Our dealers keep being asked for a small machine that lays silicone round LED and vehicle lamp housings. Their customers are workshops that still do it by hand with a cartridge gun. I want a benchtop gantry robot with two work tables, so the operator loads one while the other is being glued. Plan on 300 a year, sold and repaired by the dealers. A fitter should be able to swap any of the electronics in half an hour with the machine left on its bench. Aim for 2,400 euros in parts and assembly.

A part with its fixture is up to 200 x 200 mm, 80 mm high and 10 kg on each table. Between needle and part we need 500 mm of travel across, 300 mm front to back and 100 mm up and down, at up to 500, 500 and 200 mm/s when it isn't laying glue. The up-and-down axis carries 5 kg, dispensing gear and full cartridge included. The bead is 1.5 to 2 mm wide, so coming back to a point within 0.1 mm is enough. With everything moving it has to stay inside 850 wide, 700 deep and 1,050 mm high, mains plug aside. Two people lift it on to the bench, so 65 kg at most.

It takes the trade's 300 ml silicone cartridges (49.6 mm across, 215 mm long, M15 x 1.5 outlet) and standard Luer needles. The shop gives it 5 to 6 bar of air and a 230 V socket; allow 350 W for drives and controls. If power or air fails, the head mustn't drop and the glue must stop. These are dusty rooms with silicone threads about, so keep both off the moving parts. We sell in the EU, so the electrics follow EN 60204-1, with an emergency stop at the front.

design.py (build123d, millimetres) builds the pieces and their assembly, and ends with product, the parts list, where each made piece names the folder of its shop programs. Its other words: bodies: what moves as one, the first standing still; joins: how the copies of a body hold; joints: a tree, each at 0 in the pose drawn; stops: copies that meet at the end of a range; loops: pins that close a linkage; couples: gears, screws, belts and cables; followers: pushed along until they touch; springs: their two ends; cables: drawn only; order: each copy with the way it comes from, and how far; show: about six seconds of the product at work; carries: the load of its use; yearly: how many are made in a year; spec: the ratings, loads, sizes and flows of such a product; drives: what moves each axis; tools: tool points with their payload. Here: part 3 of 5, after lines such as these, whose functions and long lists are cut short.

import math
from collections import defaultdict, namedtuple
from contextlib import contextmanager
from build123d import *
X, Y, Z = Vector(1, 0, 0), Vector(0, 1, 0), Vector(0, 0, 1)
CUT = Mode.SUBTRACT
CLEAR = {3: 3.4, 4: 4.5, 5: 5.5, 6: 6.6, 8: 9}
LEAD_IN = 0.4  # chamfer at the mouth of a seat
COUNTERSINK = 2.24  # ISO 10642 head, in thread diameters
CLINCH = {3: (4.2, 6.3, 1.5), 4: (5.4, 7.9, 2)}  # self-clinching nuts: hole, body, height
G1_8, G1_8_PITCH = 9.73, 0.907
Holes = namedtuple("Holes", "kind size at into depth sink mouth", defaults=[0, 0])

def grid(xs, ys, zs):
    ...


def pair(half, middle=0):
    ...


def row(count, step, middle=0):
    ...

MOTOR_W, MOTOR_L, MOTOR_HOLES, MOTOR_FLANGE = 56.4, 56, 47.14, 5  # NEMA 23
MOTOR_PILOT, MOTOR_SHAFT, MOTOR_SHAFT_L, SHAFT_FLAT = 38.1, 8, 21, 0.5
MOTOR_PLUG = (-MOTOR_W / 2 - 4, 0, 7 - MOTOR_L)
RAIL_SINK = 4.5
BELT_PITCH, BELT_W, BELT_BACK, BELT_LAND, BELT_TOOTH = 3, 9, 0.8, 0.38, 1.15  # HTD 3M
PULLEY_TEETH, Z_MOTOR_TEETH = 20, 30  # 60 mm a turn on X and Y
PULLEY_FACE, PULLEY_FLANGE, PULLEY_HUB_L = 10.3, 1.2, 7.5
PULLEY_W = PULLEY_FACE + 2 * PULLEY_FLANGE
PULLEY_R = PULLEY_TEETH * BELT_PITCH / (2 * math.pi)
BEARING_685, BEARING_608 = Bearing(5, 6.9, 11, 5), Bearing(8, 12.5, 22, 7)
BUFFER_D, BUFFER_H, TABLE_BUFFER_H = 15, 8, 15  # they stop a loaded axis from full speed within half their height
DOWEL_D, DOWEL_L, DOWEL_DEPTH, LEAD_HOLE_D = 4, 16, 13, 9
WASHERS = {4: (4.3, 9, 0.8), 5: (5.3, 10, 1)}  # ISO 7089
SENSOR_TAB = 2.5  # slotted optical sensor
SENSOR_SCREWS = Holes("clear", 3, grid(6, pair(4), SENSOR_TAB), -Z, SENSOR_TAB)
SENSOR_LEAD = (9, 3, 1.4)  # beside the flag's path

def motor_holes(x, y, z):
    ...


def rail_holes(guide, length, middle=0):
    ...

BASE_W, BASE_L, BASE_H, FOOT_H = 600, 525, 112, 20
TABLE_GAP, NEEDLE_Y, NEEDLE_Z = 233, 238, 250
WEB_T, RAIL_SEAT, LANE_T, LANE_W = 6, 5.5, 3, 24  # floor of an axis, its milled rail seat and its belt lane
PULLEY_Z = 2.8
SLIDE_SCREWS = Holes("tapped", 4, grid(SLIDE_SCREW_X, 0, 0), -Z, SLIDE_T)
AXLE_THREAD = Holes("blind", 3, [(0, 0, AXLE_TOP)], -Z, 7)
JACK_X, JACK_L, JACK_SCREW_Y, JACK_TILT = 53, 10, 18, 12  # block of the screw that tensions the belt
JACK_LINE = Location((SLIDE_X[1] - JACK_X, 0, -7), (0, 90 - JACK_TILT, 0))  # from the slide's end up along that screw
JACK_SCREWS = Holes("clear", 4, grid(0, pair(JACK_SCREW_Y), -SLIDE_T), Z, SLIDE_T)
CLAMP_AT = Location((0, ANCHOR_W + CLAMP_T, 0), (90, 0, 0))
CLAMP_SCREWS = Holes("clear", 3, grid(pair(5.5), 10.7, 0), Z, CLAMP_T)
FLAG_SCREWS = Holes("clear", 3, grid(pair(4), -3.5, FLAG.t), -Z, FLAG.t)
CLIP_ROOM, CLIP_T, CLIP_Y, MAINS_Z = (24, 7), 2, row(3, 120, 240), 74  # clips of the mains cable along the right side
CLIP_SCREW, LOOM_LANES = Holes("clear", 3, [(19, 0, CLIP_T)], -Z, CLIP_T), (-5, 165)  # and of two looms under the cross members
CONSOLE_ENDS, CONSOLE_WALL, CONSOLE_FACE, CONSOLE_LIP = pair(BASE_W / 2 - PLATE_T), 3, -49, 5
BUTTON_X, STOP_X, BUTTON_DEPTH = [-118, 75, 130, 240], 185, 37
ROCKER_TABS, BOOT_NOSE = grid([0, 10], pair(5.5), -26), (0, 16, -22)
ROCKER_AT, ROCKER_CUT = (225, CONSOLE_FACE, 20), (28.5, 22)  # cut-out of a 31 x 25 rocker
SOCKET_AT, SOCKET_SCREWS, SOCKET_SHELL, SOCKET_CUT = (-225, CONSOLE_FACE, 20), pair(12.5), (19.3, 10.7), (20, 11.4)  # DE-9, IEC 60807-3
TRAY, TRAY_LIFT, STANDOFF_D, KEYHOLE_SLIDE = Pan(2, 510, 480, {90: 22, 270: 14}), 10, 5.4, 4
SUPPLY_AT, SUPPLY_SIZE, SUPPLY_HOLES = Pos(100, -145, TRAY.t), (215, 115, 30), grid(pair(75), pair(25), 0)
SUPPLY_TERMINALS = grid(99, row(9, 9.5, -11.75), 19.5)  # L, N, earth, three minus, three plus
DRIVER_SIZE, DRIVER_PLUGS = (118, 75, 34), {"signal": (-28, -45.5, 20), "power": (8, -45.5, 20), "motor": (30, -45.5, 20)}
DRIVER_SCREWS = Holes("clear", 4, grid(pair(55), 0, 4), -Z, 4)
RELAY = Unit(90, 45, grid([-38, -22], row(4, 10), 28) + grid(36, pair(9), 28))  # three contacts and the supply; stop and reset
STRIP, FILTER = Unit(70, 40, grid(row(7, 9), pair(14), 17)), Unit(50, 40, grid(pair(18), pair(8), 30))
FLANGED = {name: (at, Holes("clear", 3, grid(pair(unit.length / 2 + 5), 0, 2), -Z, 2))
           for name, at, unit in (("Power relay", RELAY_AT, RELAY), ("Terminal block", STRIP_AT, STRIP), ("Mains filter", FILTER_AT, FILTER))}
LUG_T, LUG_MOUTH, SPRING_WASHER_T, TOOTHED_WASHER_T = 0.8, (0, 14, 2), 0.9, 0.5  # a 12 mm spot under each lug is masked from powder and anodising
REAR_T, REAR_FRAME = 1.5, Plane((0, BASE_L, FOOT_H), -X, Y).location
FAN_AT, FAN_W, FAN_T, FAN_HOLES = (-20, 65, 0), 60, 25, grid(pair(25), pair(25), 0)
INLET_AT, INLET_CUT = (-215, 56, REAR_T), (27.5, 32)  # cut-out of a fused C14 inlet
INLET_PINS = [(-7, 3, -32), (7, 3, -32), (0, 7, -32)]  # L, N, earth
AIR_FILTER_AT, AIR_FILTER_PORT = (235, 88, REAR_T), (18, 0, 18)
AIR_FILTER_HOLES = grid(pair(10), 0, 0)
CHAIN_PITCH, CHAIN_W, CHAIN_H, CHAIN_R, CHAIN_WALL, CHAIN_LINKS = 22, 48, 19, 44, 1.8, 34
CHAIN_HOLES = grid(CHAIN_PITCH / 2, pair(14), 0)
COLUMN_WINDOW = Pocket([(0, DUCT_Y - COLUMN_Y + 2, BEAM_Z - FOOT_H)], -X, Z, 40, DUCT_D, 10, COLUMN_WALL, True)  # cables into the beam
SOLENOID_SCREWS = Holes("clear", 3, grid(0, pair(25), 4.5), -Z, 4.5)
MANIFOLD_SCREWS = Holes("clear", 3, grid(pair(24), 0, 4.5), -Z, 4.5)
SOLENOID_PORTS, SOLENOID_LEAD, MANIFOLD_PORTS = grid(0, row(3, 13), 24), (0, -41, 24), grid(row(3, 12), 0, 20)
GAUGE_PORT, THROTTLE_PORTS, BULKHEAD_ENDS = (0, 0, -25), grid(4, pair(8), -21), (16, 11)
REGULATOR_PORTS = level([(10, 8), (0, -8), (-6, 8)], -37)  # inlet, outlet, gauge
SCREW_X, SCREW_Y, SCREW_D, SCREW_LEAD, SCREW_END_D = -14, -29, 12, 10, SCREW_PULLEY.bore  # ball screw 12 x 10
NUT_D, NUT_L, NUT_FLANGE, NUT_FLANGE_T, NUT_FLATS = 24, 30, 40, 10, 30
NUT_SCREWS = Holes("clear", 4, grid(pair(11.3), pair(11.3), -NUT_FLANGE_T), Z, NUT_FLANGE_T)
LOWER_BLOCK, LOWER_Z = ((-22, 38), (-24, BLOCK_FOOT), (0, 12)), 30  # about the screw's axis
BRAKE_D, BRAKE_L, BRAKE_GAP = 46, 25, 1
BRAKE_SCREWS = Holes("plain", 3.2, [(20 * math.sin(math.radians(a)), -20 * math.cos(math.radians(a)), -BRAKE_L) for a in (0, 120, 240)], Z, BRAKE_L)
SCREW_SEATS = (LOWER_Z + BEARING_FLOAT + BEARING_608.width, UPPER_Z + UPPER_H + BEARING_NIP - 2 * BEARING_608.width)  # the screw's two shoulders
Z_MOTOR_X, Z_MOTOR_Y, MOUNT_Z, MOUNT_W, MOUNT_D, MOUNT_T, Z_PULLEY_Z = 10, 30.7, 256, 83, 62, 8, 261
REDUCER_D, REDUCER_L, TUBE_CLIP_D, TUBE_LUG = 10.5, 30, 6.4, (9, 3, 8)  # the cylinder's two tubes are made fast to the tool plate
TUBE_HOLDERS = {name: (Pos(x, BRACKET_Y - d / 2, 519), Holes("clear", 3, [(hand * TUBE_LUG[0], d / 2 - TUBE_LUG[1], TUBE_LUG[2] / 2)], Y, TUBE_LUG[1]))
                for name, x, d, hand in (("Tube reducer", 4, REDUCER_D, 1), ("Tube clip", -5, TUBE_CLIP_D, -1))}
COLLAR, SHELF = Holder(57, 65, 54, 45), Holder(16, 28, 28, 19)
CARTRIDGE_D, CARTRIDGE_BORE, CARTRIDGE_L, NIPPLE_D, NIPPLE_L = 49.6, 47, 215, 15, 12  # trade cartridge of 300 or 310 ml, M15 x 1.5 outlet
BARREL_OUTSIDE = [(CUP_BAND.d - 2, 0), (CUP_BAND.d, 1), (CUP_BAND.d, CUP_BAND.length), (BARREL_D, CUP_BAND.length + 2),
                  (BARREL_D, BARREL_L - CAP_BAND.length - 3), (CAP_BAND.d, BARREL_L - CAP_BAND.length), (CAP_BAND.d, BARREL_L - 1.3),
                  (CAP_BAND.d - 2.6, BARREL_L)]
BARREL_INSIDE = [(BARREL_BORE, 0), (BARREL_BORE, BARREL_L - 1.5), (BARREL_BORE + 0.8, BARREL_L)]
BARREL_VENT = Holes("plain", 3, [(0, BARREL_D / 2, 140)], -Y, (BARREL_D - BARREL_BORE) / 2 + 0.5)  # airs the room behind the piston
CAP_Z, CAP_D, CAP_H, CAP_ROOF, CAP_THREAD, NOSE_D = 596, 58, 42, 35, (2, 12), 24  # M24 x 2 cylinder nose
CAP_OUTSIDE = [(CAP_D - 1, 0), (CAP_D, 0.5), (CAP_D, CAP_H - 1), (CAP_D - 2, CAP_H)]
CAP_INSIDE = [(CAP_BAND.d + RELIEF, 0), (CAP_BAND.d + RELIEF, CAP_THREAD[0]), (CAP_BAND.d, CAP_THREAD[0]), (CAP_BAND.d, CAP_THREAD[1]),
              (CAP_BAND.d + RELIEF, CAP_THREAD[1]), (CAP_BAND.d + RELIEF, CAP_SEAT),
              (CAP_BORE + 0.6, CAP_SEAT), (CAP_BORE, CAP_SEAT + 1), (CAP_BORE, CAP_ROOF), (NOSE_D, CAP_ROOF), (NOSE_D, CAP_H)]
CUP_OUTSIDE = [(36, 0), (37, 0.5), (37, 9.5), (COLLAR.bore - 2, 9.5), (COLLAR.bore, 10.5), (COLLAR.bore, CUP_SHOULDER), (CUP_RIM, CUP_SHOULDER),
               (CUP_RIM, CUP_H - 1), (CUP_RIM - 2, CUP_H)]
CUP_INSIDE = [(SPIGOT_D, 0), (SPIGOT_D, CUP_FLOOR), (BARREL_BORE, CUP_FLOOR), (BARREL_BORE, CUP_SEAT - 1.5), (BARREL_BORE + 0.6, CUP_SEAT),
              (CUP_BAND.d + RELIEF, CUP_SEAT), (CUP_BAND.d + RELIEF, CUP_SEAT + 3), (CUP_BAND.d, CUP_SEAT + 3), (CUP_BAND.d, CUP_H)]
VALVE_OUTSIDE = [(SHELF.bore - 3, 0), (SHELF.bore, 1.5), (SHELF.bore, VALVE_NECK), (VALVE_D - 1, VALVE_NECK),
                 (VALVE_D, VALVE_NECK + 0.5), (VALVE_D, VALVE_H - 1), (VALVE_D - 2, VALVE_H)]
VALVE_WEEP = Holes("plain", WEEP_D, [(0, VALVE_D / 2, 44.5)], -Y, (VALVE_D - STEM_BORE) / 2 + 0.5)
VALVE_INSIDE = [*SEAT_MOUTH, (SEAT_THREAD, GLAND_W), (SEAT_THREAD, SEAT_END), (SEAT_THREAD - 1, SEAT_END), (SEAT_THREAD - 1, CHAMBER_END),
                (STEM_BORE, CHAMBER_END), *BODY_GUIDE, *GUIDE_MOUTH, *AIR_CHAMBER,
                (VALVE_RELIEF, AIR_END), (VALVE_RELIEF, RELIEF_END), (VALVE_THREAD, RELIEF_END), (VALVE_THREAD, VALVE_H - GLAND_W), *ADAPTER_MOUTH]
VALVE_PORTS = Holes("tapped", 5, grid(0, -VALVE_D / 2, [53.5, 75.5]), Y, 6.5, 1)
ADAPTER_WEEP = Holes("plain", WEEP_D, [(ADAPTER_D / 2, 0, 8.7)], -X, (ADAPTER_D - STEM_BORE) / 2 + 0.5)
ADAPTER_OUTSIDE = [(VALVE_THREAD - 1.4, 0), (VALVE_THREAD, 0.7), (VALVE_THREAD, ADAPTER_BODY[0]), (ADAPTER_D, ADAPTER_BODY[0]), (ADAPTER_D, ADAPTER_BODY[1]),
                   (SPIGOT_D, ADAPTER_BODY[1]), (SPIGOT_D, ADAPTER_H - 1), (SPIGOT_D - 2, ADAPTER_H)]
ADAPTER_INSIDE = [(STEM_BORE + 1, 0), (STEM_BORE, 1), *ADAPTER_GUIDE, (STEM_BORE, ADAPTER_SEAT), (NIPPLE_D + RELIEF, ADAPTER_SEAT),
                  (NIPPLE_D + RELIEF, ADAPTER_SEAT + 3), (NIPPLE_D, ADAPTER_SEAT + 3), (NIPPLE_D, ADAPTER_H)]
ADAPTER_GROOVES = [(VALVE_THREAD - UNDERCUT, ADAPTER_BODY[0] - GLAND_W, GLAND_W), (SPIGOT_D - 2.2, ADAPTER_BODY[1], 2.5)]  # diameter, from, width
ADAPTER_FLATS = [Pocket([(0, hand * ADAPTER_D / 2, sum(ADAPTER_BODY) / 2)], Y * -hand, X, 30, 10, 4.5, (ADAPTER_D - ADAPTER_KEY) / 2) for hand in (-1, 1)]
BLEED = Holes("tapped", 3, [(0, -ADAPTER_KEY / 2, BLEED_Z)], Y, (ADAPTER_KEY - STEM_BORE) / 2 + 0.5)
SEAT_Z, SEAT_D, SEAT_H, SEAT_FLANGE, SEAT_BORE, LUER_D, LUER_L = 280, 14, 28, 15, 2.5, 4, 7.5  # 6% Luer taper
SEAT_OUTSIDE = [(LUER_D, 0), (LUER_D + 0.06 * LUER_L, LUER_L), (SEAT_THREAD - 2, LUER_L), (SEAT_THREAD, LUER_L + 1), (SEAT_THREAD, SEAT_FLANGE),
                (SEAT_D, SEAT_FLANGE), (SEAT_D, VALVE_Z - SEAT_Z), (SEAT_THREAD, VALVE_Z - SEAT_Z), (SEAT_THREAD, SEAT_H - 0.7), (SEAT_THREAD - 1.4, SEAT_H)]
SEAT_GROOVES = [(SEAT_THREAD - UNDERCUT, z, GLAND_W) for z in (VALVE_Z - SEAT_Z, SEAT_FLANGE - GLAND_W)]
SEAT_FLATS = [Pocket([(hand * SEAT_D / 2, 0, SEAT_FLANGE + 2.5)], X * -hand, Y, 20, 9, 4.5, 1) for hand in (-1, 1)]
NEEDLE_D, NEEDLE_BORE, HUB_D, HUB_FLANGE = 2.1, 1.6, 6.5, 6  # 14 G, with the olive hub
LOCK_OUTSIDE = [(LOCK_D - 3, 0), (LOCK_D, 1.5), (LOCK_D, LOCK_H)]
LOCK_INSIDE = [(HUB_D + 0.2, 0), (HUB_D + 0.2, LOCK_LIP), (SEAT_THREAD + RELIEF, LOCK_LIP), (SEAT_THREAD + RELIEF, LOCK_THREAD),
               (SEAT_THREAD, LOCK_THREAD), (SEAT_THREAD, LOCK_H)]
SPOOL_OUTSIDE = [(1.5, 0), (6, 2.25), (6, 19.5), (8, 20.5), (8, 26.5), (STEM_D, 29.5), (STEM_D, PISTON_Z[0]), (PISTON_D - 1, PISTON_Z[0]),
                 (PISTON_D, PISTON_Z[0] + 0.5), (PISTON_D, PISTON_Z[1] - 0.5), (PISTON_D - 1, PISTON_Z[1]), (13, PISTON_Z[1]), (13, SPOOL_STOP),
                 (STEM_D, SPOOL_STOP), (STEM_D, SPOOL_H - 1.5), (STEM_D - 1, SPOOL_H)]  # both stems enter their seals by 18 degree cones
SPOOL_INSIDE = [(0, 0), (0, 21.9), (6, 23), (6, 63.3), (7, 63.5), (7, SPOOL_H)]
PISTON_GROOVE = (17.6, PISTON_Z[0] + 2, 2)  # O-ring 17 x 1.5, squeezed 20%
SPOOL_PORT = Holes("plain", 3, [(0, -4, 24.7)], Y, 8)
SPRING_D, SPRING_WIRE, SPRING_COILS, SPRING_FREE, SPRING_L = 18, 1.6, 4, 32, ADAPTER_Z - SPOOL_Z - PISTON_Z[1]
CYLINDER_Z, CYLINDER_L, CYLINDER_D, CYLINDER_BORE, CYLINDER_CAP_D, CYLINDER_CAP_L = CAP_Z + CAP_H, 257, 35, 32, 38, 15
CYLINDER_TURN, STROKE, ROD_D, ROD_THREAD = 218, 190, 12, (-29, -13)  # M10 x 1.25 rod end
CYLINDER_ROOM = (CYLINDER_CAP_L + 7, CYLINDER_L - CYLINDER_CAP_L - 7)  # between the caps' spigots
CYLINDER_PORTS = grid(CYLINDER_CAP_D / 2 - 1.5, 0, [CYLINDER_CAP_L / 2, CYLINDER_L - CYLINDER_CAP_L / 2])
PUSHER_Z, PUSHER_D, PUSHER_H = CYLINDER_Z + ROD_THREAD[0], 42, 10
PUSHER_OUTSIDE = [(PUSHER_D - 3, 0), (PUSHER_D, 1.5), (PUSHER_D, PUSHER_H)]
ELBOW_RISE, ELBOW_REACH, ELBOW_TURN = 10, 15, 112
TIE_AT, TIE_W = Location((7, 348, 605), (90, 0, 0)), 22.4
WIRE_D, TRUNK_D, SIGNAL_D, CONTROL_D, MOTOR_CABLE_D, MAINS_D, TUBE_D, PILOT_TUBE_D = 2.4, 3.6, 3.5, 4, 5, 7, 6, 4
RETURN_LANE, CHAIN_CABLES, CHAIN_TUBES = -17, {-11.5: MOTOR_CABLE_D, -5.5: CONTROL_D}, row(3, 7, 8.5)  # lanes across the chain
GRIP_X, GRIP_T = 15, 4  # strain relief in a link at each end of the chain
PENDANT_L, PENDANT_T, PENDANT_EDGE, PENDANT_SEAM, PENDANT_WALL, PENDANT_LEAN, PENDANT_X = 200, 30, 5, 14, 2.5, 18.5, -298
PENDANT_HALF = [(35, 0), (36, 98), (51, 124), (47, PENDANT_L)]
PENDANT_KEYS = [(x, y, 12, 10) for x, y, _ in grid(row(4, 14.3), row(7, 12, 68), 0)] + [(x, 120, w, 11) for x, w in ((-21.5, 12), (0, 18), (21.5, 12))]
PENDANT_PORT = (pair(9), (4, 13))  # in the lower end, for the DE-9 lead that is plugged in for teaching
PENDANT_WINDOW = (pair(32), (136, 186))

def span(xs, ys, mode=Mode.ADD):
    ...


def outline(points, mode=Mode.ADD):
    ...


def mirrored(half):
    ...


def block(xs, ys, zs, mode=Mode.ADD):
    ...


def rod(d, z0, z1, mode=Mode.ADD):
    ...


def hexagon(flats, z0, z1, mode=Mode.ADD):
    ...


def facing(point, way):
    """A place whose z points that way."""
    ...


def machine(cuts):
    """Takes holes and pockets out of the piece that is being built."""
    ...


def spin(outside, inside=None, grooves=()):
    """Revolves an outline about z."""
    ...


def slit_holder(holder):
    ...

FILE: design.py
def make_barrel_collar():
    return slit_holder(COLLAR)


def make_valve_shelf():
    return slit_holder(SHELF)


def turned(outside, inside=None, grooves=(), cuts=()):
    with BuildPart() as piece:
        spin(outside, inside, grooves)
        machine(cuts)
    return piece.part


def make_barrel():
    return turned(BARREL_OUTSIDE, BARREL_INSIDE, cuts=[BARREL_VENT])


def make_barrel_cap():
    return turned(CAP_OUTSIDE, CAP_INSIDE)


def make_barrel_cup():
    return turned(CUP_OUTSIDE, CUP_INSIDE)


def make_cartridge_adapter():
    return turned(ADAPTER_OUTSIDE, ADAPTER_INSIDE, ADAPTER_GROOVES, [*ADAPTER_FLATS, ADAPTER_WEEP, BLEED])


def make_valve_body():
    return turned(VALVE_OUTSIDE, VALVE_INSIDE, cuts=[VALVE_PORTS, VALVE_WEEP])


def make_valve_seat():
    return turned(SEAT_OUTSIDE, [(SEAT_BORE, 0), (SEAT_BORE, SEAT_H)], SEAT_GROOVES, SEAT_FLATS)


def make_needle_nut():
    return turned(LOCK_OUTSIDE, LOCK_INSIDE)


def make_valve_spool():
    return turned(SPOOL_OUTSIDE, SPOOL_INSIDE, [PISTON_GROOVE], [SPOOL_PORT])


def make_valve_spring():
    return make_ring(SPRING_D - 2 * SPRING_WIRE, SPRING_D, SPRING_L)


def make_pusher():
    return turned(PUSHER_OUTSIDE, [(10, 0), (10, PUSHER_H)])


# ================================================================ bought: fasteners
def make_screw(standard, d, length):
    key = {3: 2, 4: 2.5, 5: 3, 6: 4}[d]
    shank = [(0.76 * d, -length), (d, 0.12 * d - length)]
    with BuildPart() as screw:
        if standard == "ISO4762":
            head = {3: 5.5, 4: 7, 5: 8.5, 6: 10}[d]
            spin(shank + [(d, 0), (head, 0), (head, 0.9 * d), (0.9 * head, d)])
            hexagon(max(d - 1, 2.5), 0.45 * d, d, CUT)
        elif standard == "ISO7380":
            spin(shank + [(d, 0), (1.9 * d, 0), (1.9 * d, 0.08 * d), (1.6 * d, 0.3 * d), (0.9 * d, 0.55 * d)])
            hexagon(key, 0.2 * d, d, CUT)
        elif standard == "ISO4017":
            spin(shank + [(d, 0)])
            hexagon(1.6 * d, 0, 0.7 * d)
        elif standard == "ISO10642":
            spin(shank + [(d, (1 - COUNTERSINK) * d / 2), (COUNTERSINK * d, 0)])
            hexagon(key, -0.44 * d, 0, CUT)
        else:
            spin(shank + [(d, 0)])
            hexagon(d / 2, -0.48 * d, 0, CUT)
    return screw.part


def make_nut(d, flats, height):
    with BuildPart() as nut:
        hexagon(flats, 0, height)
        rod(d, 0, height, CUT)
    return nut.part


def make_ring(bore, outside, height):
    return turned([(outside, 0), (outside, height)], [(bore, 0), (bore, height)])


def make_pillar(height, bore=3):
    with BuildPart() as pillar:
        hexagon(5.5, 0, height)
        rod(3, -6, 0)
        rod(bore, max(height - 6, 1.5), height, CUT)
    return pillar.part


def make_stud(d):
    return turned([(d, 0), (d, 11.5), (0.77 * d, 12)])


def make_clinch_nut(d):
    hole, body, height = CLINCH[d]
    return turned([(hole, -0.9), (hole, 0), (body, 0), (body, height)], [(d, -0.9), (d, height)])


def make_locking_nut(d, flats):
    with BuildPart() as nut:
        hexagon(flats, 0, 0.8 * d)
        spin([(0.94 * flats, 0.8 * d), (0.8 * flats, d + 1)])
        rod(d, 0, d + 1, CUT)
    return nut.part


def make_tray_standoff():
    neck = TRAY_LIFT + TRAY.t + 0.2
    return turned([(STANDOFF_D, 0), (STANDOFF_D, TRAY_LIFT), (2.5, TRAY_LIFT), (2.5, neck), (4.5, neck), (4.5, neck + 0.4), (3.7, neck + 0.8)])


def make_earth_lug():
    with BuildPart() as lug:
        rod(8, 0, LUG_T)
        block(pair(2.5), (0, 7), (0, LUG_T))
        block(pair(2.5), (7, LUG_MOUTH[1]), (0, 4))
        rod(4.3, 0, LUG_T, CUT)
    return lug.part


def make_slot_nut():
    with BuildPart() as nut:
        with BuildSketch(Plane.YZ.offset(-6)):
            outline(mirrored([(3.5, -5), (5.3, -3.2), (5.3, 0), (2.95, 0), (2.95, 0.9)]))
        extrude(amount=17)
        with Locations((8.9, 0, -4.7)):
            Sphere(1.5)
        rod(6, -5, 1, CUT)
    return nut.part


def make_foot():
    return turned([(30, -FOOT_H), (34.4, 2 - FOOT_H), (40, 0), (8, 0), (8, 22.2), (6.4, 23)])


def make_buffer(height):
    return turned([(4, -6), (4, 0), (BUFFER_D, 0), (BUFFER_D, height - 1), (BUFFER_D - 2, height)])


def make_bush(hole, wall, length=0):
    """Lines a cable's hole. Its collar lies below z = 0, and the barbs on its slit shank catch behind the wall."""
    end = max(length, wall + 1.3)
    with BuildPart() as bush:
        spin([(hole + 2, -1.2), (hole + 2, 0), (hole - 0.06, 0), (hole - 0.06, wall), (hole + 0.7, wall), (hole - 0.4, wall + 1.1), (hole - 0.4, end)],
             [(hole - 2, -1.2), (hole - 2, end)])
        with PolarLocations(hole / 2, 6):
            block(pair(2), pair(0.5), (0.5, wall + 10), CUT)
    return bush.part

def make_window_grommet():
    _, _, _, length, width, radius, wall, *_ = COLUMN_WINDOW
    with BuildPart() as grommet:
        for out, z, height, mode in ((1, -1, 1, Mode.ADD), (0, 0, wall, Mode.ADD), (1, wall, 1, Mode.ADD), (-1, -1, wall + 2, CUT)):
            with BuildSketch(Plane.XY.offset(z)):
                RectangleRounded(length + 2 * out, width + 2 * out, radius + out)
            extrude(amount=height, mode=mode)
    return grommet.part


def make_cable_clip():
    width, height = CLIP_ROOM
    with BuildPart() as clip:
        block((0, CLIP_SCREW.at[0][0] + 5), pair(5), (0, CLIP_T))
        block(pair(width / 2 + 1.5), pair(5), (0, CLIP_T + height + 1.5))
        block(pair(width / 2), pair(5), (CLIP_T, CLIP_T + height), CUT)
        machine([CLIP_SCREW])
    return clip.part


def make_dowel(length):
    return turned([(DOWEL_D - 0.6, 0), (DOWEL_D, 0.6), (DOWEL_D, length - 0.6), (DOWEL_D - 0.6, length)])


def make_lip_seal():
    """Its lips point to +z, toward the glue."""
    return turned([(13.8, -1.4), (14.3, 1.4), (13.1, 1.4), (12.4, -0.1)], [(10.2, -1.4), (9.6, 1.4), (10.9, 1.4), (11.6, -0.1)])


def make_o_ring(bore, cord):
    with BuildPart() as ring:
        Torus((bore + cord) / 2, cord / 2)
    return ring.part


# ================================================================ bought: drives and guides
def make_motor():
    with BuildPart() as motor:
        block(pair(MOTOR_W / 2), pair(MOTOR_W / 2), (-MOTOR_L, 0))
        chamfer(motor.edges().filter_by(Axis.Z), 4)
        with PolarLocations(MOTOR_HOLES / math.sqrt(2), 4, 45):
            rod(9.6, -MOTOR_L, -MOTOR_FLANGE, CUT)
            block((0, 10), pair(4.8), (-MOTOR_L, -MOTOR_FLANGE), CUT)
            rod(5.1, -MOTOR_FLANGE, 0, CUT)
        rod(MOTOR_PILOT, 0, 1.6)
        chamfer(motor.edges().sort_by(Axis.Z)[-1], LEAD_IN)
        rod(MOTOR_SHAFT + 0.1, 3 - MOTOR_L, 2, CUT)
        rod(35.5, -44.2, -9.8, CUT)
        block((MOTOR_PLUG[0], -MOTOR_W / 2), pair(7), pair(4, MOTOR_PLUG[2]))
    return motor.part


def make_motor_rotor():
    with BuildPart() as rotor:
        rod(MOTOR_SHAFT, 4 - MOTOR_L, MOTOR_SHAFT_L)
        chamfer(rotor.edges().sort_by(Axis.Z)[-1], LEAD_IN)
        rod(35, -44, -10)
        block((MOTOR_SHAFT / 2 - SHAFT_FLAT, MOTOR_SHAFT), pair(4), (6, MOTOR_SHAFT_L), CUT)
    return rotor.part


def toothed_rim(teeth, flange):
    tip = teeth * BELT_PITCH / (2 * math.pi) - BELT_LAND
    with BuildSketch() as rim:
        Circle(tip)
        with PolarLocations(tip - 0.28, teeth):
            Circle(1, mode=CUT)
    extrude(rim.sketch, PULLEY_W)
    if flange:
        rod(flange, 0, PULLEY_FLANGE)
        rod(flange, PULLEY_W - PULLEY_FLANGE, PULLEY_W)


def make_pulley(sizes):
    teeth, flange, hub, bore = sizes
    with BuildPart() as pulley:
        toothed_rim(teeth, flange)
        rod(hub, PULLEY_W, PULLEY_W + PULLEY_HUB_L)
        rod(bore, 0, PULLEY_W + PULLEY_HUB_L, CUT)
        machine([Holes("tapped", 4, [(0, 0, PULLEY_W + PULLEY_HUB_L / 2)], way, hub) for way in (X, Y)])
    return pulley.part


def make_idler():
    with BuildPart() as idler:
        toothed_rim(PULLEY_TEETH, 22)
        rod(BEARING_685.outside - 1.4, 0, PULLEY_W, CUT)
        for z in (0, PULLEY_W - BEARING_685.width):
            rod(BEARING_685.outside - 0.01, z, z + BEARING_685.width, CUT)
    return idler.part


def belt_layout(teeth, centres):
    """The second pulley's pitch radius, the lean and length of the straight runs, and the whole length."""
    r = teeth * BELT_PITCH / (2 * math.pi)
    lean = math.asin((r - PULLEY_R) / centres)
    run = centres * math.cos(lean)
    return r, lean, run, 2 * run + r * (math.pi + 2 * lean) + PULLEY_R * (math.pi - 2 * lean)


def make_belt(teeth, centres):
    """Round a 20-tooth pulley at the origin and a second one along x."""
    r, lean, run, length = belt_layout(teeth, centres)
    wrap, up, count = r * (math.pi + 2 * lean), math.pi / 2 + lean, round(length / BELT_PITCH)

    def round_pulley(x, radius, angle, ahead=0):
        return x + radius * math.cos(angle) + ahead * math.sin(angle), radius * math.sin(angle) - ahead * math.cos(angle)

    def point(s, out):
        s %= length
        if s < run:
            return round_pulley(0, PULLEY_R + out, up, s)
        if s < run + wrap:
            return round_pulley(centres, r + out, up - (s - run) / r)
        if s < 2 * run + wrap:
            return round_pulley(centres, r + out, -up, s - run - wrap)
        return round_pulley(0, PULLEY_R + out, -up - (s - 2 * run - wrap) / PULLEY_R)

    back = [point(s, BELT_BACK) for s in (0, run, run + wrap / 2, run + wrap, 2 * run + wrap, (2 * run + wrap + length) / 2)]
    tooth = [(-0.98, 0), (-0.45, BELT_TOOTH), (0.45, BELT_TOOTH), (0.98, 0)]
    with BuildPart() as belt:
        with BuildLine() as outside:
            Line(*back[:2])
            ThreePointArc(*back[1:4])
            Line(*back[3:5])
            ThreePointArc(*back[4:], back[0])
        inside = Wire.make_polygon([point(k * length / count + s, -BELT_LAND - deep) for k in range(count) for s, deep in tooth])
        add(Solid.extrude(Face(outside.wire(), [inside]), Z * BELT_W), clean=False)
    return belt.part


def make_inner_ring(bearing):
    return make_ring(bearing.bore, bearing.ring, bearing.width)


def make_outer_ring(bearing):
    return make_ring(bearing.ring + 0.1, bearing.outside, bearing.width)


def rail_section(guide, play):
    w, h = guide.width / 2 + play, guide.height
    with BuildSketch(Plane.YZ) as section:
        outline(mirrored([(w, 0), (w, 0.45 * h), (w - 1.1, 0.58 * h), (w - 1.1, 0.68 * h), (w, 0.8 * h), (w, h + play)]))
    return section.sketch


def rail_screws(guide, length):
    return Holes("clear", 3, grid(rail_holes(guide, length), 0, guide.height), -Z, guide.height, RAIL_SINK)


def make_rail(guide, length):
    with BuildPart() as rail:
        extrude(rail_section(guide, 0), length / 2, both=True)
        machine([rail_screws(guide, length)])
    return rail.part


def guide_block_taps(guide):
    return Holes("tapped", 3, grid(pair(guide.holes_x / 2), pair(guide.holes_y / 2), guide.top), -Z, guide.thread)


def make_guide_block(guide):
    with BuildPart() as runner:
        block(pair(0.32 * guide.block_l), pair(guide.block_w / 2), (guide.gap, guide.top))
        block(pair(guide.block_l / 2), pair(guide.block_w / 2 - 0.5), (guide.gap, guide.top - 0.6))  # end caps with wipers
        extrude(rail_section(guide, 0.03), guide.block_l, both=True, mode=CUT)
        machine([guide_block_taps(guide)])
    return runner.part


def make_ball_screw():
    low, high = SCREW_SEATS
    top, journal = Z_PULLEY_Z + PULLEY_W + PULLEY_HUB_L, BEARING_608.bore  # the lower journal is ground to k5
    with BuildPart() as screw:
        spin([(SCREW_END_D, LOWER_Z - 12), (SCREW_END_D, LOWER_Z), (journal + 0.005, LOWER_Z), (journal + 0.005, low), (SCREW_D, low),
              (SCREW_D, high), (journal, high), (journal, Z_PULLEY_Z), (SCREW_END_D, Z_PULLEY_Z), (SCREW_END_D, top)])
        for ends in ((0, LOWER_Z - 1), (Z_PULLEY_Z + 1, top)):
            block((SCREW_END_D / 2 - SHAFT_FLAT, SCREW_END_D), pair(3), ends, CUT)
    return screw.part


def make_ball_nut():
    with BuildPart() as nut:
        rod(NUT_FLANGE, -NUT_FLANGE_T, 0)
        block(pair(NUT_FLATS / 2), pair(NUT_FLANGE), (-NUT_FLANGE_T, 0), Mode.INTERSECT)
        rod(NUT_D - 0.04, 0, NUT_L)
        rod(SCREW_D + 0.1, -NUT_FLANGE_T, NUT_L, CUT)
        machine([NUT_SCREWS])
    return nut.part


def make_brake():
    return turned([(BRAKE_D - 1, -BRAKE_L), (BRAKE_D, 0.5 - BRAKE_L), (BRAKE_D, 0)],
                  [(16, -BRAKE_L), (16, -8.1), (34, -8.1), (34, -2.9), (16, -2.9), (16, 0)], cuts=[BRAKE_SCREWS])


def make_brake_disc():
    with BuildPart() as disc:
        rod(33, -8, -3)
        rod(12, -11, -1)
        rod(SCREW_END_D, -11, -1, CUT)
        block((SCREW_END_D / 2 - SHAFT_FLAT, 4), pair(2.5), (-11, -1))
    return disc.part


def make_home_sensor():
    with BuildPart() as sensor:
        block(pair(3), pair(6.7), (0, 12))
        block(pair(3), pair(3), (3, 12), CUT)
        block((3, SENSOR_LEAD[0]), pair(6.7), (0, SENSOR_TAB))
        machine([SENSOR_SCREWS])
    return sensor.part


def make_chain_link(screwed=0):
    """Eyes at the origin, pins one pitch along x; it bends toward +z. screwed: -1 or 1, the wall by which an end link is fastened."""
    r, edge = CHAIN_H / 2, CHAIN_W / 2
    with BuildPart() as link:
        with BuildSketch(Plane.XZ):
            outline([(0.3, -r), (CHAIN_PITCH - 0.3, -r), (CHAIN_PITCH - 0.3, 0), (CHAIN_PITCH - 2.9, r), (2.9, r), (0.3, 0)])
        extrude(amount=edge, both=True)
        block((0, CHAIN_PITCH), pair(edge - 4.2), pair(r - CHAIN_WALL), CUT)
        for way in (Y, -Y):
            with Locations(facing((0, 0, 0), way)):
                rod(CHAIN_H - 0.4, edge - 4.3, edge - 1.8, CUT)
                rod(CHAIN_H - 0.8, edge - 1.8, edge)
                rod(6.3, edge - 1.8, edge, CUT)
            with Locations(facing((CHAIN_PITCH, 0, 0), way)):
                rod(CHAIN_H - 0.4, edge - 2, edge, CUT)
                rod(CHAIN_H - 0.8, edge - 4.1, edge - 2)
                rod(6, edge - 2, edge - 0.2)
        if screwed:
            with Locations(*CHAIN_HOLES):
                rod(CLEAR[3], 0, screwed * r, CUT)
                rod(6.5, 0, -screwed * r, CUT)
        if screwed < 0:
            block((0, CHAIN_PITCH), pair(edge - 4.2), (0, r), CUT)
    return link.part


def make_cable_grip():
    with BuildPart() as grip:
        block((0, GRIP_T), pair(CHAIN_W / 2 - 4.2), pair(CHAIN_H / 2 - CHAIN_WALL + 0.3))
        lanes = {RETURN_LANE: PILOT_TUBE_D, **CHAIN_CABLES, **dict.fromkeys(CHAIN_TUBES, TUBE_D)}
        machine([Holes("plain", d, [(0, lane, 0)], X, GRIP_T) for lane, d in lanes.items()])
    return grip.part


# ================================================================ bought: electrics
def terminal_foot(mode=Mode.ADD):
    """The terminal strip's foot, which the supply's cage holds down."""
    x, y, _ = SUPPLY_TERMINALS[4]
    block((x - 18, x - 8.5), pair(40, y), (1.5, 5), mode)
    block((x - 18, x - 13), pair(40, y), (5, 10), mode)


def make_supply():
    length, width, height = SUPPLY_SIZE
    with BuildPart() as supply:
        block((-length / 2, length / 2 - 17), pair(width / 2), (0, height))
        block(pair(length / 2), pair(width / 2), (0, 1.5))
        with Locations(*grid(row(12, 8, 30), 0, height)):
            Box(3.5, 90, 2, mode=CUT)
        with Locations((-70, 0, height)):
            rod(60, -1, 0, CUT)
            rod(26, -1, 0)
        machine([Holes("tapped", 4, SUPPLY_HOLES, Z, 4)])
        terminal_foot(CUT)
    return supply.part


def make_supply_terminals():
    x, y, top = SUPPLY_TERMINALS[4]
    with BuildPart() as strip:
        block((x - 8.5, x + 6.5), pair(43.5, y), (1.5, top - 2.5))
        with Locations(*SUPPLY_TERMINALS):
            rod(6.6, -2.5, 0)
        terminal_foot()
    return strip.part


def make_driver():
    length, width, height = DRIVER_SIZE
    with BuildPart() as driver:
        block(pair(length / 2), pair(width / 2), (0, DRIVER_SCREWS.depth))
        block(pair(length / 2 - 9), pair(width / 2), (0, height))
        for (x, y, z), half in zip(DRIVER_PLUGS.values(), (15, 6, 11)):
            block(pair(half, x), (y, 0), pair(6, z))
        with Locations(*grid(0, row(6, 8, 8), height)):
            Box(80, 3, 3, mode=CUT)
        machine([DRIVER_SCREWS])
    return driver.part


def flanged_unit(name, sizes, fuses=()):
    length, width, terminals = sizes
    top, feet = terminals[0][2] - 3, FLANGED[name][1]
    with BuildPart() as unit:
        block(pair(length / 2 + 10), pair(7), (0, feet.depth))
        block(pair(length / 2), pair(width / 2), (0, top))
        with Locations(*terminals):
            rod(5.5, -3, 0)
        for x in fuses:
            block(pair(2.5, x), pair(9.5), (top, top + 8))
        machine([feet])
    return unit.part


def make_relay():
    return flanged_unit("Power relay", RELAY)


def make_terminal_block():
    return flanged_unit("Terminal block", STRIP, [x for x, _, _ in STRIP.terminals[4::2]])


def make_mains_filter():
    return flanged_unit("Mains filter", FILTER)


def make_fan():
    with BuildPart() as fan:
        block(pair(FAN_W / 2), pair(FAN_W / 2), (0, FAN_T))
        fillet(fan.edges().filter_by(Axis.Z), 4)
        rod(57, 0, FAN_T, CUT)
        rod(31, 0, 3)
        rod(8, 3, 15)
        with PolarLocations(0, 3):
            block((0, 29), pair(1.5), (0, 3))
        machine([Holes("plain", 4.3, FAN_HOLES, Z, FAN_T)])
    return fan.part


def make_fan_rotor():
    with BuildPart() as rotor:
        rod(31, 3.3, FAN_T - 1)
        with PolarLocations(20.5, 7):
            with Locations((0, 0, 14)):
                Box(13, 17, 1, rotation=(50, 0, 0))
        rod(8.1, 3, 15.1, CUT)
    return rotor.part


def make_inlet():
    width, height = INLET_CUT
    with BuildPart() as inlet:
        block(pair(15.5), pair(18), (0, 3))
        block(pair(width / 2 - 0.15), pair(height / 2 - 0.15), (-24, 0))
        fillet(inlet.edges().filter_by(Axis.Z), 2)
        block(pair(width / 2 + 0.5), pair(4), (-REAR_T - 3, -REAR_T))
        block(pair(12.2), pair(8.2, 5), (-14, 3), CUT)
        with Locations(*INLET_PINS):
            block(pair(1), pair(2), (0, 32))
    return inlet.part


def make_rocker_housing():
    length, width = ROCKER_CUT
    with BuildPart() as housing:
        block(pair(15.5), pair(12.5), (0, 2.2))
        block(pair(length / 2 - 0.15), pair(width / 2 - 0.15), (-17, 0))
        fillet(housing.edges().filter_by(Axis.Z), 1)
        block(pair(length / 2 + 0.5), pair(4.8), (-CONSOLE_WALL - 3, -CONSOLE_WALL))
        block(pair(12), pair(9), (-3, 3), CUT)
        with Locations(*ROCKER_TABS):
            block(pair(0.4), pair(3.15), (0, 9))
    return housing.part


def make_switch_boot():
    """It is stretched by 5% over the rocker's housing."""
    length, width = (size / 2 - 0.75 for size in ROCKER_CUT)
    with BuildPart() as boot:
        block(pair(length + 2), pair(width + 2), (-29, -14))
        with Locations(facing(BOOT_NOSE, -Y)):
            rod(MAINS_D + 3, 0, 4)
            rod(MAINS_D, 0, 8, CUT)
        block(pair(length), pair(width), (-27.5, -14), CUT)
    return boot.part


def make_rocker():
    with BuildPart() as rocker:
        with BuildSketch(Plane.XZ):
            outline([(-11.9, -3), (11.9, -3), (11.9, 6), (0, 2.8), (-11.9, 2.6)])
        extrude(amount=8.9, both=True)
    return rocker.part


def make_button():
    with BuildPart() as button:
        spin([(17, -30), (17, -16), (19, -16), (19, 0), (22, 0), (22, 1.2), (20.4, 2), (15.6, 2), (15.6, 0.6), (14.5, 0.6), (14.5, 2), (14, 2.3)])
        with Locations(*grid(row(3, 4.75), 0, 0)):
            block(pair(0.25), pair(1.4), (-BUTTON_DEPTH, -30))
    return button.part


def make_stop_body():
    with BuildPart() as body:
        spin([(15, -28), (15, -9.5), (16, -9.5), (16, 0), (24, 0), (24, 6), (21, 8)])
        with Locations(*grid(row(4, 2.8), 0, 0)):
            block(pair(0.25), pair(1.4), (-BUTTON_DEPTH, -28))
    return body.part


def make_stop_head():
    with BuildPart() as head:
        spin([(14, 8), (14, 10), (28, 10), (30, 11), (30, 21)])
        fillet(head.edges().sort_by(Axis.Z)[-1], 4)
        with BuildSketch(Plane.XY.offset(21)):
            for start in (0, 120, 240):
                SlotArc(CenterArc((0, 0), 8, start, 80, mode=Mode.PRIVATE), 1.6)
        extrude(amount=-0.5, mode=CUT)
    return head.part


def make_pendant_socket():
    with BuildPart() as socket:
        block(pair(15.4), pair(6.25), (0, 1))
        block(*(pair(size / 2) for size in SOCKET_SHELL), (-9, 0))
        fillet(socket.edges().filter_by(Axis.Z), 2.4)
        machine([Holes("plain", 3.1, grid(SOCKET_SCREWS, 0, 0), Z, 1)])
    return socket.part


def make_pendant_socket_insert():
    with BuildPart() as insert:
        with BuildSketch(Plane.XY.offset(1)) as face:
            outline(mirrored([(7, -4), (8.4, 4)]))
            fillet(face.vertices(), 2)
            with Locations(*grid(row(5, 2.77), 1.42, 0), *grid(row(4, 2.77), -1.42, 0)):
                Circle(0.55, mode=CUT)
        extrude(amount=6)
    return insert.part


def make_round_socket():
    return turned([(8, -14), (8, -9), (12, -9), (12, 0), (15, 0), (15, 2), (12, 2), (12, 7)])


def make_round_plug():
    with BuildPart() as plug:
        spin([(15, 2), (15, 9), (12, 10), (12, 18), (17, 18), (17, 21), (8, 25)], [(12, 2), (12, 7.6), (0, 7.6), (0, 25)])
    return plug.part


def pendant_form(inset):
    with BuildPart() as form:
        with BuildSketch(Plane.XY.offset(inset)) as plan:
            outline(mirrored(PENDANT_HALF))
            fillet(plan.vertices().filter_by(lambda v: 0 < v.Y < PENDANT_L), 35)
            fillet(plan.vertices().filter_by(lambda v: not 1 < v.Y < PENDANT_L - 1), 10)
            if inset:
                offset(amount=-inset)
        extrude(amount=PENDANT_T - 2 * inset)
        fillet(form.edges().filter_by(Plane.XY), PENDANT_EDGE - inset)
    return form.part


def pendant_keys(play):
    with BuildSketch(Plane.XY.offset(PENDANT_T - PENDANT_WALL)) as keys:
        for x, y, width, height in PENDANT_KEYS:
            with Locations((x, y)):
                RectangleRounded(width + play, height + play, 1.5)
    return keys.sketch


def make_pendant_shell(keep):
    with BuildPart() as shell:
        add(pendant_form(0))
        add(pendant_form(PENDANT_WALL), mode=CUT)
        split(bisect_by=Plane.XY.offset(PENDANT_SEAM), keep=keep)
        if keep == Keep.TOP:
            extrude(pendant_keys(0.3), PENDANT_WALL, mode=CUT)
            block(*PENDANT_WINDOW, (PENDANT_SEAM, PENDANT_T), CUT)
        else:
            block(PENDANT_PORT[0], (0, 2 * PENDANT_WALL), PENDANT_PORT[1], CUT)
    return shell.part


def make_pendant_keypad():
    inside = PENDANT_T - PENDANT_WALL
    with BuildPart() as keypad:
        block(pair(29), (24, 128), (inside - 3, inside))
        extrude(pendant_keys(0), PENDANT_WALL + 1)
    return keypad.part


def make_pendant_display():
    inside = PENDANT_T - PENDANT_WALL
    with BuildPart() as display:
        block(pair(36), (132, 190), (inside - 5, inside))
        block(*PENDANT_WINDOW, (inside, PENDANT_T - 1.5))
    return display.part


def make_pendant_plug():
    across, heights = PENDANT_PORT
    with BuildPart() as plug:
        block(across, (0.5, 14), heights)
        block(pair(8.4), (0, 6.5), pair(4, sum(heights) / 2), CUT)
        with Locations(*[facing(p, -Y) for count, z in zip((4, 5), pair(1.42, sum(heights) / 2)) for p in grid(row(count, 2.77), 6.5, z)]):
            rod(1, 0, 5)
    return plug.part


def make_pendant_loop():
    with BuildPart() as loop:
        with BuildSketch(Plane((0, PENDANT_L, PENDANT_SEAM - 4))) as bow:
            outline(mirrored([(31, 0), (27, 23)]))
            outline(mirrored([(24, 0), (21, 16)]), CUT)
            fillet(bow.vertices().filter_by(lambda v: v.Y > 1), 6)
        extrude(amount=8)
    return loop.part


# ================================================================ bought: air and glue
def cylinder_port(z):
    with Locations(facing((CYLINDER_PORTS[0][0], 0, z), X)):
        rod(14.4, 0, 2, CUT)
        rod(G1_8, -6.6, 0, CUT)
    with Locations((12, 0, z)):
        rod(2.5, 0, CYLINDER_CAP_L * (1 if z < CYLINDER_L / 2 else -1), CUT)


def make_cylinder_nose():
    with BuildPart() as nose:
        spin([(NOSE_D - 2, -10), (NOSE_D, -9), (NOSE_D, 0), (CYLINDER_CAP_D - 1, 0), (CYLINDER_CAP_D, 0.5), (CYLINDER_CAP_D, CYLINDER_CAP_L)])
        rod(CYLINDER_BORE, CYLINDER_CAP_L, CYLINDER_ROOM[0])
        rod(ROD_D + 0.1, -10, CYLINDER_ROOM[0], CUT)
        cylinder_port(CYLINDER_PORTS[0][2])
    return nose.part


def make_cylinder_tube():
    ends = (CYLINDER_CAP_L, CYLINDER_L - CYLINDER_CAP_L)
    return turned([(CYLINDER_D, z) for z in ends], [(CYLINDER_BORE, z) for z in ends])


def make_cylinder_tail():
    with BuildPart() as tail:
        with Locations((0, 0, CYLINDER_L)):
            rod(22, 0, 23)
            block(pair(12), pair(8), (0, 23), Mode.INTERSECT)
        chamfer(tail.edges().group_by(Axis.Z)[-1], 1)
        spin([(CYLINDER_CAP_D, CYLINDER_L - CYLINDER_CAP_L), (CYLINDER_CAP_D, CYLINDER_L - 0.5), (CYLINDER_CAP_D - 1, CYLINDER_L)])
        rod(CYLINDER_BORE, CYLINDER_ROOM[1], CYLINDER_L - CYLINDER_CAP_L)
        machine([Holes("plain", 10, [(0, -8, CYLINDER_L + 13)], Y, 16)])
        cylinder_port(CYLINDER_PORTS[1][2])
    return tail.part


def make_cylinder_rod():
    piston = (CYLINDER_ROOM[0] + STROKE, CYLINDER_ROOM[1])
    return turned([(10, z) for z in ROD_THREAD] + [(ROD_D, ROD_THREAD[1]), (ROD_D, piston[0])] + [(CYLINDER_BORE - 0.1, z) for z in piston])


def make_fitting():
    with BuildPart() as fitting:
        spin([(G1_8, -6), (G1_8, 0), (11, 0), (11, 10)])
        hexagon(12, 0, 6)
        rod(PILOT_TUBE_D - 1, -6, 10, CUT)
        rod(PILOT_TUBE_D, 0, 10, CUT)
        rod(8.5, 6, 10, CUT)
    return fitting.part


def make_fitting_collar():
    return turned([(8.5, 6), (8.5, 13), (12, 13), (12, 15)], [(PILOT_TUBE_D, 6), (PILOT_TUBE_D, 14), (6, 15)])


def tube_holder(name, outside, inside):
    screw = TUBE_HOLDERS[name][1]
    (x, y, _), (_, thickness, height) = screw.at[0], TUBE_LUG
    with BuildPart() as holder:
        spin(outside)
        block((0, 1.4 * x), (y, y + thickness), (0, height))
        add(turned(inside), mode=CUT)
        machine([screw])
    return holder.part


def make_tube_reducer():
    return tube_holder("Tube reducer", [(REDUCER_D - 0.1, 0), (REDUCER_D - 0.1, 15), (9, 17), (9, REDUCER_L - 1), (8, REDUCER_L)],
                       [(TUBE_D, 0), (TUBE_D, 15), (3, 15), (3, 17), (PILOT_TUBE_D, 17), (PILOT_TUBE_D, REDUCER_L)])


def make_tube_clip():
    return tube_holder("Tube clip", *([(d, 0), (d, TUBE_LUG[2])] for d in (TUBE_CLIP_D - 0.1, PILOT_TUBE_D)))


def make_bulkhead(tube):
    inner, outer = BULKHEAD_ENDS
    with BuildPart() as union:
        spin([(10, -inner), (10, -12), (12, -12), (12, 7), (8.5, 7), (8.5, 9), (12, 9), (12, outer)])
        hexagon(14, 0, 4)
        rod(PILOT_TUBE_D, -inner, 0, CUT)
        rod(tube, -2, outer, CUT)
    return union.part


def make_elbow():
    with BuildPart() as elbow:
        rod(5, -4, 0)
        hexagon(8, 0, 3.5)
        rod(8, 3.5, ELBOW_RISE)
        with Locations(facing((0, 0, ELBOW_RISE), X)):
            rod(11, -5, ELBOW_REACH - 3)
            rod(8, 0, ELBOW_REACH)
            rod(11, ELBOW_REACH - 1.5, ELBOW_REACH)
            rod(6, -2, ELBOW_REACH, CUT)
        rod(2.5, -4, ELBOW_RISE, CUT)
    return elbow.part


def push_in_ports(points, way=Z):
    with Locations(*[facing(p, way) for p in points]):
        rod(9, -5, 0)
        rod(4, -8, 0, CUT)


def make_gauge():
    with BuildPart() as gauge:
        spin([(40, -20), (40, 0), (45, 0), (45, 3), (42, 7), (37, 7), (37, 2)])
        push_in_ports([GAUGE_PORT], -Z)
        rod(2, -3, 2, CUT)
    return gauge.part


def make_gauge_dial():
    with BuildPart() as dial:
        rod(37, 2, 3)
        rod(2, 2, 3, CUT)
        with PolarLocations(15, 11, -45, 297):
            block(pair(2), pair(0.35), (2.6, 3), CUT)
    return dial.part


def make_gauge_pointer():
    with BuildPart() as pointer:
        rod(2, -3, 3)
        rod(4, 3, 4.6)
        with Locations(Rot(0, 0, 225)):
            block((-6, 14), pair(0.7), (3.8, 4.4))
    return pointer.part


def knob_flutes(d, z0, z1, count):
    with PolarLocations(d / 2 + 0.4, count):
        rod(2, z0, z1, CUT)


def make_regulator():
    with BuildPart() as regulator:
        block(pair(18), pair(18), (-32, 0))
        spin([(30, 0), (30, 12), (24, 13), (24, 21), (27, 22), (26, 40), (23, 42)])
        knob_flutes(26, 24, 42, 14)
        push_in_ports(REGULATOR_PORTS, -Z)
    return regulator.part


def make_throttle():
    with BuildPart() as throttle:
        block(pair(9), pair(14), (-16, 0))
        spin([(14, 0), (14, 7), (7, 7), (7, 13), (13, 13), (13, 26), (11, 27)])
        knob_flutes(13, 14, 27, 10)
        push_in_ports(THROTTLE_PORTS, -Z)
    return throttle.part


def make_solenoid_valve():
    with BuildPart() as valve:
        block(pair(8), (-50, 29), (0, SOLENOID_SCREWS.depth))
        block(pair(8), pair(20), (0, 19))
        block(pair(8), pair(11, SOLENOID_LEAD[1]), (0, SOLENOID_LEAD[2]))  # coil
        push_in_ports(SOLENOID_PORTS)
        machine([SOLENOID_SCREWS])
    return valve.part


def make_manifold():
    with BuildPart() as manifold:
        block(pair(27), pair(6), (0, MANIFOLD_SCREWS.depth))
        block(pair(18), pair(6), (0, 15))
        push_in_ports(MANIFOLD_PORTS)
        machine([MANIFOLD_SCREWS])
    return manifold.part


def make_air_filter():
    with BuildPart() as air_filter:
        block(pair(18), pair(12), (0, 34))
        with Locations(facing((0, -12, 18), -Y)):
            rod(28, 0, 52)
            rod(9, 52, 64)
        machine([Holes("tapped", 4, AIR_FILTER_HOLES, Z, 8), Holes("plain", 6, [AIR_FILTER_PORT], -X, 36)])
    return air_filter.part


def make_tube_tie():
    with BuildPart() as tie:
        with BuildSketch():
            SlotOverall(TIE_W + 2, 8.4)
            span((TIE_W / 2 + 0.4, TIE_W / 2 + 5), (-4, 1))
            SlotOverall(TIE_W, 6.4, mode=CUT)
        extrude(amount=2.4, both=True)
    return tie.part


def make_cartridge():
    return turned([(NIPPLE_D, -NIPPLE_L), (NIPPLE_D, 0), (CARTRIDGE_D, 0), (CARTRIDGE_D, CARTRIDGE_L)],
                  [(10, -NIPPLE_L), (10, 1.5), (CARTRIDGE_BORE, 1.5), (CARTRIDGE_BORE, CARTRIDGE_L)])


def make_cartridge_piston():
    return turned([(CARTRIDGE_BORE - 0.06, -1.5), (CARTRIDGE_BORE - 0.06, 18)], [(0, -1.5), (0, 0), (PUSHER_D + 1, 0), (PUSHER_D + 1, 18)])


def make_needle_hub():
    bore = LUER_D - 0.06  # pushed 1 mm up the taper
    return turned([(3, -6), (5.5, -1), (HUB_D, HUB_FLANGE), (7.8, HUB_FLANGE), (7.8, 7)],
                  [(NEEDLE_D, -6), (NEEDLE_D, -2), (bore, 0), (bore + 0.06 * 7, 7)])


def make_needle():
    return make_ring(NEEDLE_BORE, NEEDLE_D, SEAT_Z - NEEDLE_Z - 2)


# ================================================================ assembly: where each copy stands, what it moves with, and when it goes in
PLACES, BODIES, FASTENERS, LUGS = defaultdict(list), defaultdict(list, frame=[]), {}, {}
JOINS, JOINTS, COUPLES, DRIVES, STEPS = [], [], [], [], [[]]
STANDARDS = {"Cap": "ISO4762", "Button": "ISO7380", "Countersunk": "ISO10642", "Set": "ISO4026", "Hex": "ISO4017"}


def way_in(frame, way):
    return [round(v, 6) for v in (frame * Pos(way)).position - frame.position]


def place(piece, at, body="frame"):
    PLACES[piece].append(at)
    BODIES[body].append(f"{piece}-{len(PLACES[piece])}")
    return BODIES[body][-1]


def step(copies, frame, way, travel):
    STEPS[-1].append({"put": copies, "from": way_in(frame, way), "travel": travel})


def put(piece, at, way=Z, travel=40, body="frame"):
    """Fits one copy, or the parts of one bought unit, from that way of its own frame."""
    copies = [place(name, at, body) for name in ([piece] if isinstance(piece, str) else piece)]
    step(copies, at, way, travel)
    return copies[0]


def put_each(piece, places, way=Z, travel=30, body="frame"):
    copies = [place(piece, at, body) for at in places]
    step(copies, places[0], way, travel)
    return copies


def fasten(head, length, frame, holes, body="frame"):
    """Screws of pulleys, drives, guides and moving links, and the ball screw's lock nut, go in with medium threadlocker."""
    size, sink = int(holes.size), holes.sink
    name = f"{head} screw M{size}x{length}"
    FASTENERS[name] = (STANDARDS[head], size, length)
    return put_each(name, [frame * facing(Vector(p) + holes.into * sink, -holes.into) for p in holes.at], Z, length + sink + 4, body)


def fasten_on_washers(head, length, frame, holes, body="frame"):
    put_each(f"Washer M{holes.size}", [frame * facing(p, -holes.into) for p in holes.at], travel=10, body=body)
    fasten(head, length, frame * Pos(holes.into * -WASHERS[holes.size][2]), holes, body)


@contextmanager
def group(name, frame, way, travel, first=()):
    """What is built aside and then fitted as one. first: the short moves that free it, before it leaves that way."""
    STEPS.append([])
    yield
    steps = STEPS.pop()
    STEPS[-1].append({"group": name, "steps": steps})
    if first:
        STEPS[-1].append({"put": ["@" + name], "path": [way_in(frame, move) for move in (*first, way * travel)]})
    else:
        step(["@" + name], frame, way, travel)


def joint(name, kind, on, moves, frame, way=Z, **more):
    JOINTS.append({"name": name, "type": kind, "on": on, "moves": moves, "at": list(frame.position), "axis": way_in(frame, way), **more})


def fit_pulley(piece, at, bore, body, way=Z):
    pulley = put(piece, at, way, 25, body)
    for out, seat in ((X, bore / 2 - SHAFT_FLAT), (Y, bore / 2)):
        fasten("Set", 4, at, Holes("tapped", 4, [out * (seat + 4) + Z * (PULLEY_W + PULLEY_HUB_L / 2)], -out, 4), body)
    return pulley


def fit_motor(name, at, on, pulley, pulley_at, way=Z, turn=0, slotted=False):
    """A motor with its pulley, from below its mounting face. Gives the drive's two parts and the pulley."""
    with group(name + " with pulley", at, -Z, 30):
        parts = [place("Motor", at, on), place("Motor rotor", at * Rot(0, 0, turn), name)]
        step(parts, at, Z, 30)
        wheel = fit_pulley(pulley, at * Rot(0, 0, turn) * pulley_at, MOTOR_SHAFT, name, way)
    if slotted:
        fasten_on_washers("Button", 20, at, Holes("clear", 4, motor_holes(0, 0, MOUNT_T), -Z, MOUNT_T), on)
        put_each("Locking nut M4", [at * facing(p, -Z) for p in motor_holes(0, 0, -MOTOR_FLANGE)], travel=60, body=on)
    else:
        fasten("Cap", 10, at, Holes("clear", 4, motor_holes(0, 0, -MOTOR_FLANGE), Z, MOTOR_FLANGE), on)
    joint(name, "hinge", on, name, at)
    return parts, wheel


def fit_bearing(kind, at, inner_body, outer_body, way, travel=40):
    rings = [place(kind + " inner ring", at, inner_body), place(kind + " outer ring", at, outer_body)]
    step(rings, at, way, travel)
    return rings


def fit_belt_drive(axis, idler_at, centres):
    """Idler on its tensioning slide, motor and belt. Gives the motor's parts, its pulley and the belt."""
    idler = axis + " idler"
    with group(idler + " slide", idler_at, -Z, 30):
        slide, axle = put("Idler slide", idler_at), put("Idler axle", idler_at)
        JOINS.append([axle, slide, "press"])
        with group(idler + " wheel", idler_at, Z, 20):
            wheel = put("Idler", idler_at * Pos(0, 0, PULLEY_Z), body=idler)
            for z, way in ((0, -Z), (PULLEY_W - BEARING_685.width, Z)):
                inner, outer = fit_bearing("Idler bearing", idler_at * Pos(0, 0, PULLEY_Z + z), "frame", idler, way)
                JOINS.append([outer, wheel, "press"])
                if not z:
                    put("Idler spacer", idler_at * Pos(0, 0, PULLEY_Z + BEARING_685.width))
        fasten("Button", 6, idler_at, AXLE_THREAD._replace(at=[(0, 0, PULLEY_Z + PULLEY_W)]))
    fasten_on_washers("Button", 12, idler_at * Pos(0, 0, LANE_T), SLIDE_SCREWS)
    jack_at = idler_at * Pos(JACK_X, 0, 0)
    put("Jack block", jack_at, -Z)
    fasten("Button", 16, jack_at, JACK_SCREWS)
    fasten("Set", 20, jack_at * JACK_LINE, Holes("tapped", 4, [(0, 0, 20.32)], -Z, 20))
    motor, pulley = fit_motor(axis + " motor", idler_at * Pos(centres, 0, 0), "frame", "Drive pulley", Pos(0, 0, PULLEY_Z))
    belt = place("X belt" if axis == "x" else "Y belt", idler_at * Pos(0, 0, PULLEY_Z + (PULLEY_W - BELT_W) / 2))
    STEPS[-1].append({"put": [belt], "in_place": "wound"})  # an endless belt, looped over its pulleys while they are slack
    joint(idler, "hinge", "frame", idler, idler_at)
    COUPLES.append({"follows": idler, "drive": axis + " motor", "between": [wheel, pulley], "belt": belt})
    return motor, pulley, belt


def belt_axis(axis, body, at, travel, drive, anchor, run=1):
    """The slide of a belt axis; run: the side of the belt that it holds. Half the holding torque gives 63 N, all of it 125 N."""
    motor, pulley, belt = drive
    joint(axis, "slide", "frame", body, at, X, range=travel)
    COUPLES.insert(0, {"follows": axis + " motor", "drive": axis, "ratio": -run * 360 / (PULLEY_TEETH * BELT_PITCH), "between": [pulley, anchor], "belt": belt})
    DRIVES.append({"joint": axis, "by": motor, "rated": 60, "peak": 120, "speed": 500})


def fit_guide(rail, guide, length, at, blocks, on, body):
    put(rail, at, body=on)
    fasten("Cap", guide.height, at, rail_screws(guide, length), on)
    for x in blocks:
        put(rail.replace("rail", "guide block"), at * Pos(x, 0, 0), X, length / 2 - x + guide.block_l / 2 + 1, body)


def clamp_belt(piece, at, body):
    """The anchor slides down on to the belt's teeth and is clamped there, before its saddle comes."""
    anchor = put(piece, at, body=body)
    put("Belt clamp", at * CLAMP_AT, Y, body=body)
    fasten("Button", 10, at * CLAMP_AT, CLAMP_SCREWS, body)
    return anchor

def fit_flag(at, body):
    put("Home flag", at, body=body)
    fasten("Button", 6, at, FLAG_SCREWS, body)


def fit_sensor(at, body="frame"):
    put("Home sensor", at, body=body)
    fasten("Button", 8, at, SENSOR_SCREWS, body)


def fit_dowels(host, frame, holes, body="frame"):
    pins = put_each("Dowel", [frame * Pos(p) * Pos(0, 0, WEB_T - 1 - DOWEL_L) for p in holes.at], body=body)
    JOINS.extend([pin, host, "press"] for pin in pins)


def fit_pins(piece, host, frame, holes, proud, body="frame"):
    pins = put_each(piece, [frame * facing(Vector(p) - holes.into * proud, holes.into) for p in holes.at], -Z, 20, body)
    JOINS.extend([pin, host, "press"] for pin in pins)


def fit_socket(piece, at, wall, body="frame"):
    put(piece, at, travel=25, body=body)
    put("Panel nut M12", behind(at, wall), travel=20, body=body)


def fit_clip(at):
    put("Cable clip", at)
    fasten("Button", 6, at, CLIP_SCREW)


def fit_bush(piece, host, at, body="frame"):
    JOINS.append([put(piece, at, -Z, body=body), host, "snap"])


def fit_clinch_nuts(host, frame, patterns, body="frame"):
    for holes in patterns:
        size = next(d for d, nut in CLINCH.items() if nut[0] == holes.size)
        places = [frame * facing(Vector(p) + holes.into * holes.depth, holes.into) for p in holes.at]
        JOINS.extend([nut, host, "press"] for nut in put_each(f"Clinch nut M{size}", places, travel=10, body=body))


def stack_earth_lug(name, at):
    """One lead to a terminal: a toothed washer on the bare spot, the lug, a spring washer. Gives the place above them."""
    LUGS[name] = at * Pos(0, 0, TOOTHED_WASHER_T)
    for piece, thickness in (("Toothed washer", TOOTHED_WASHER_T), ("Earth lug", LUG_T), ("Spring washer", SPRING_WASHER_T)):
        put(piece, at, travel=15)
        at = at * Pos(0, 0, thickness)
    return at


def fit_earth_screw(name, frame, hole, mouth):
    """mouth: the way that the lead leaves."""
    top = stack_earth_lug(name, frame * Plane(hole.at[0], hole.into.cross(mouth), -hole.into).location)
    fasten("Button", 8, top, Holes("clear", 4, [(0, 0, 0)], -Z, LUG_T))


def fit_earth_stud(name, host, at, t):
    JOINS.append([put("Earth stud", at, -Z), host, "press"])
    put("Earth nut", stack_earth_lug(name, at * Pos(0, 0, t)))
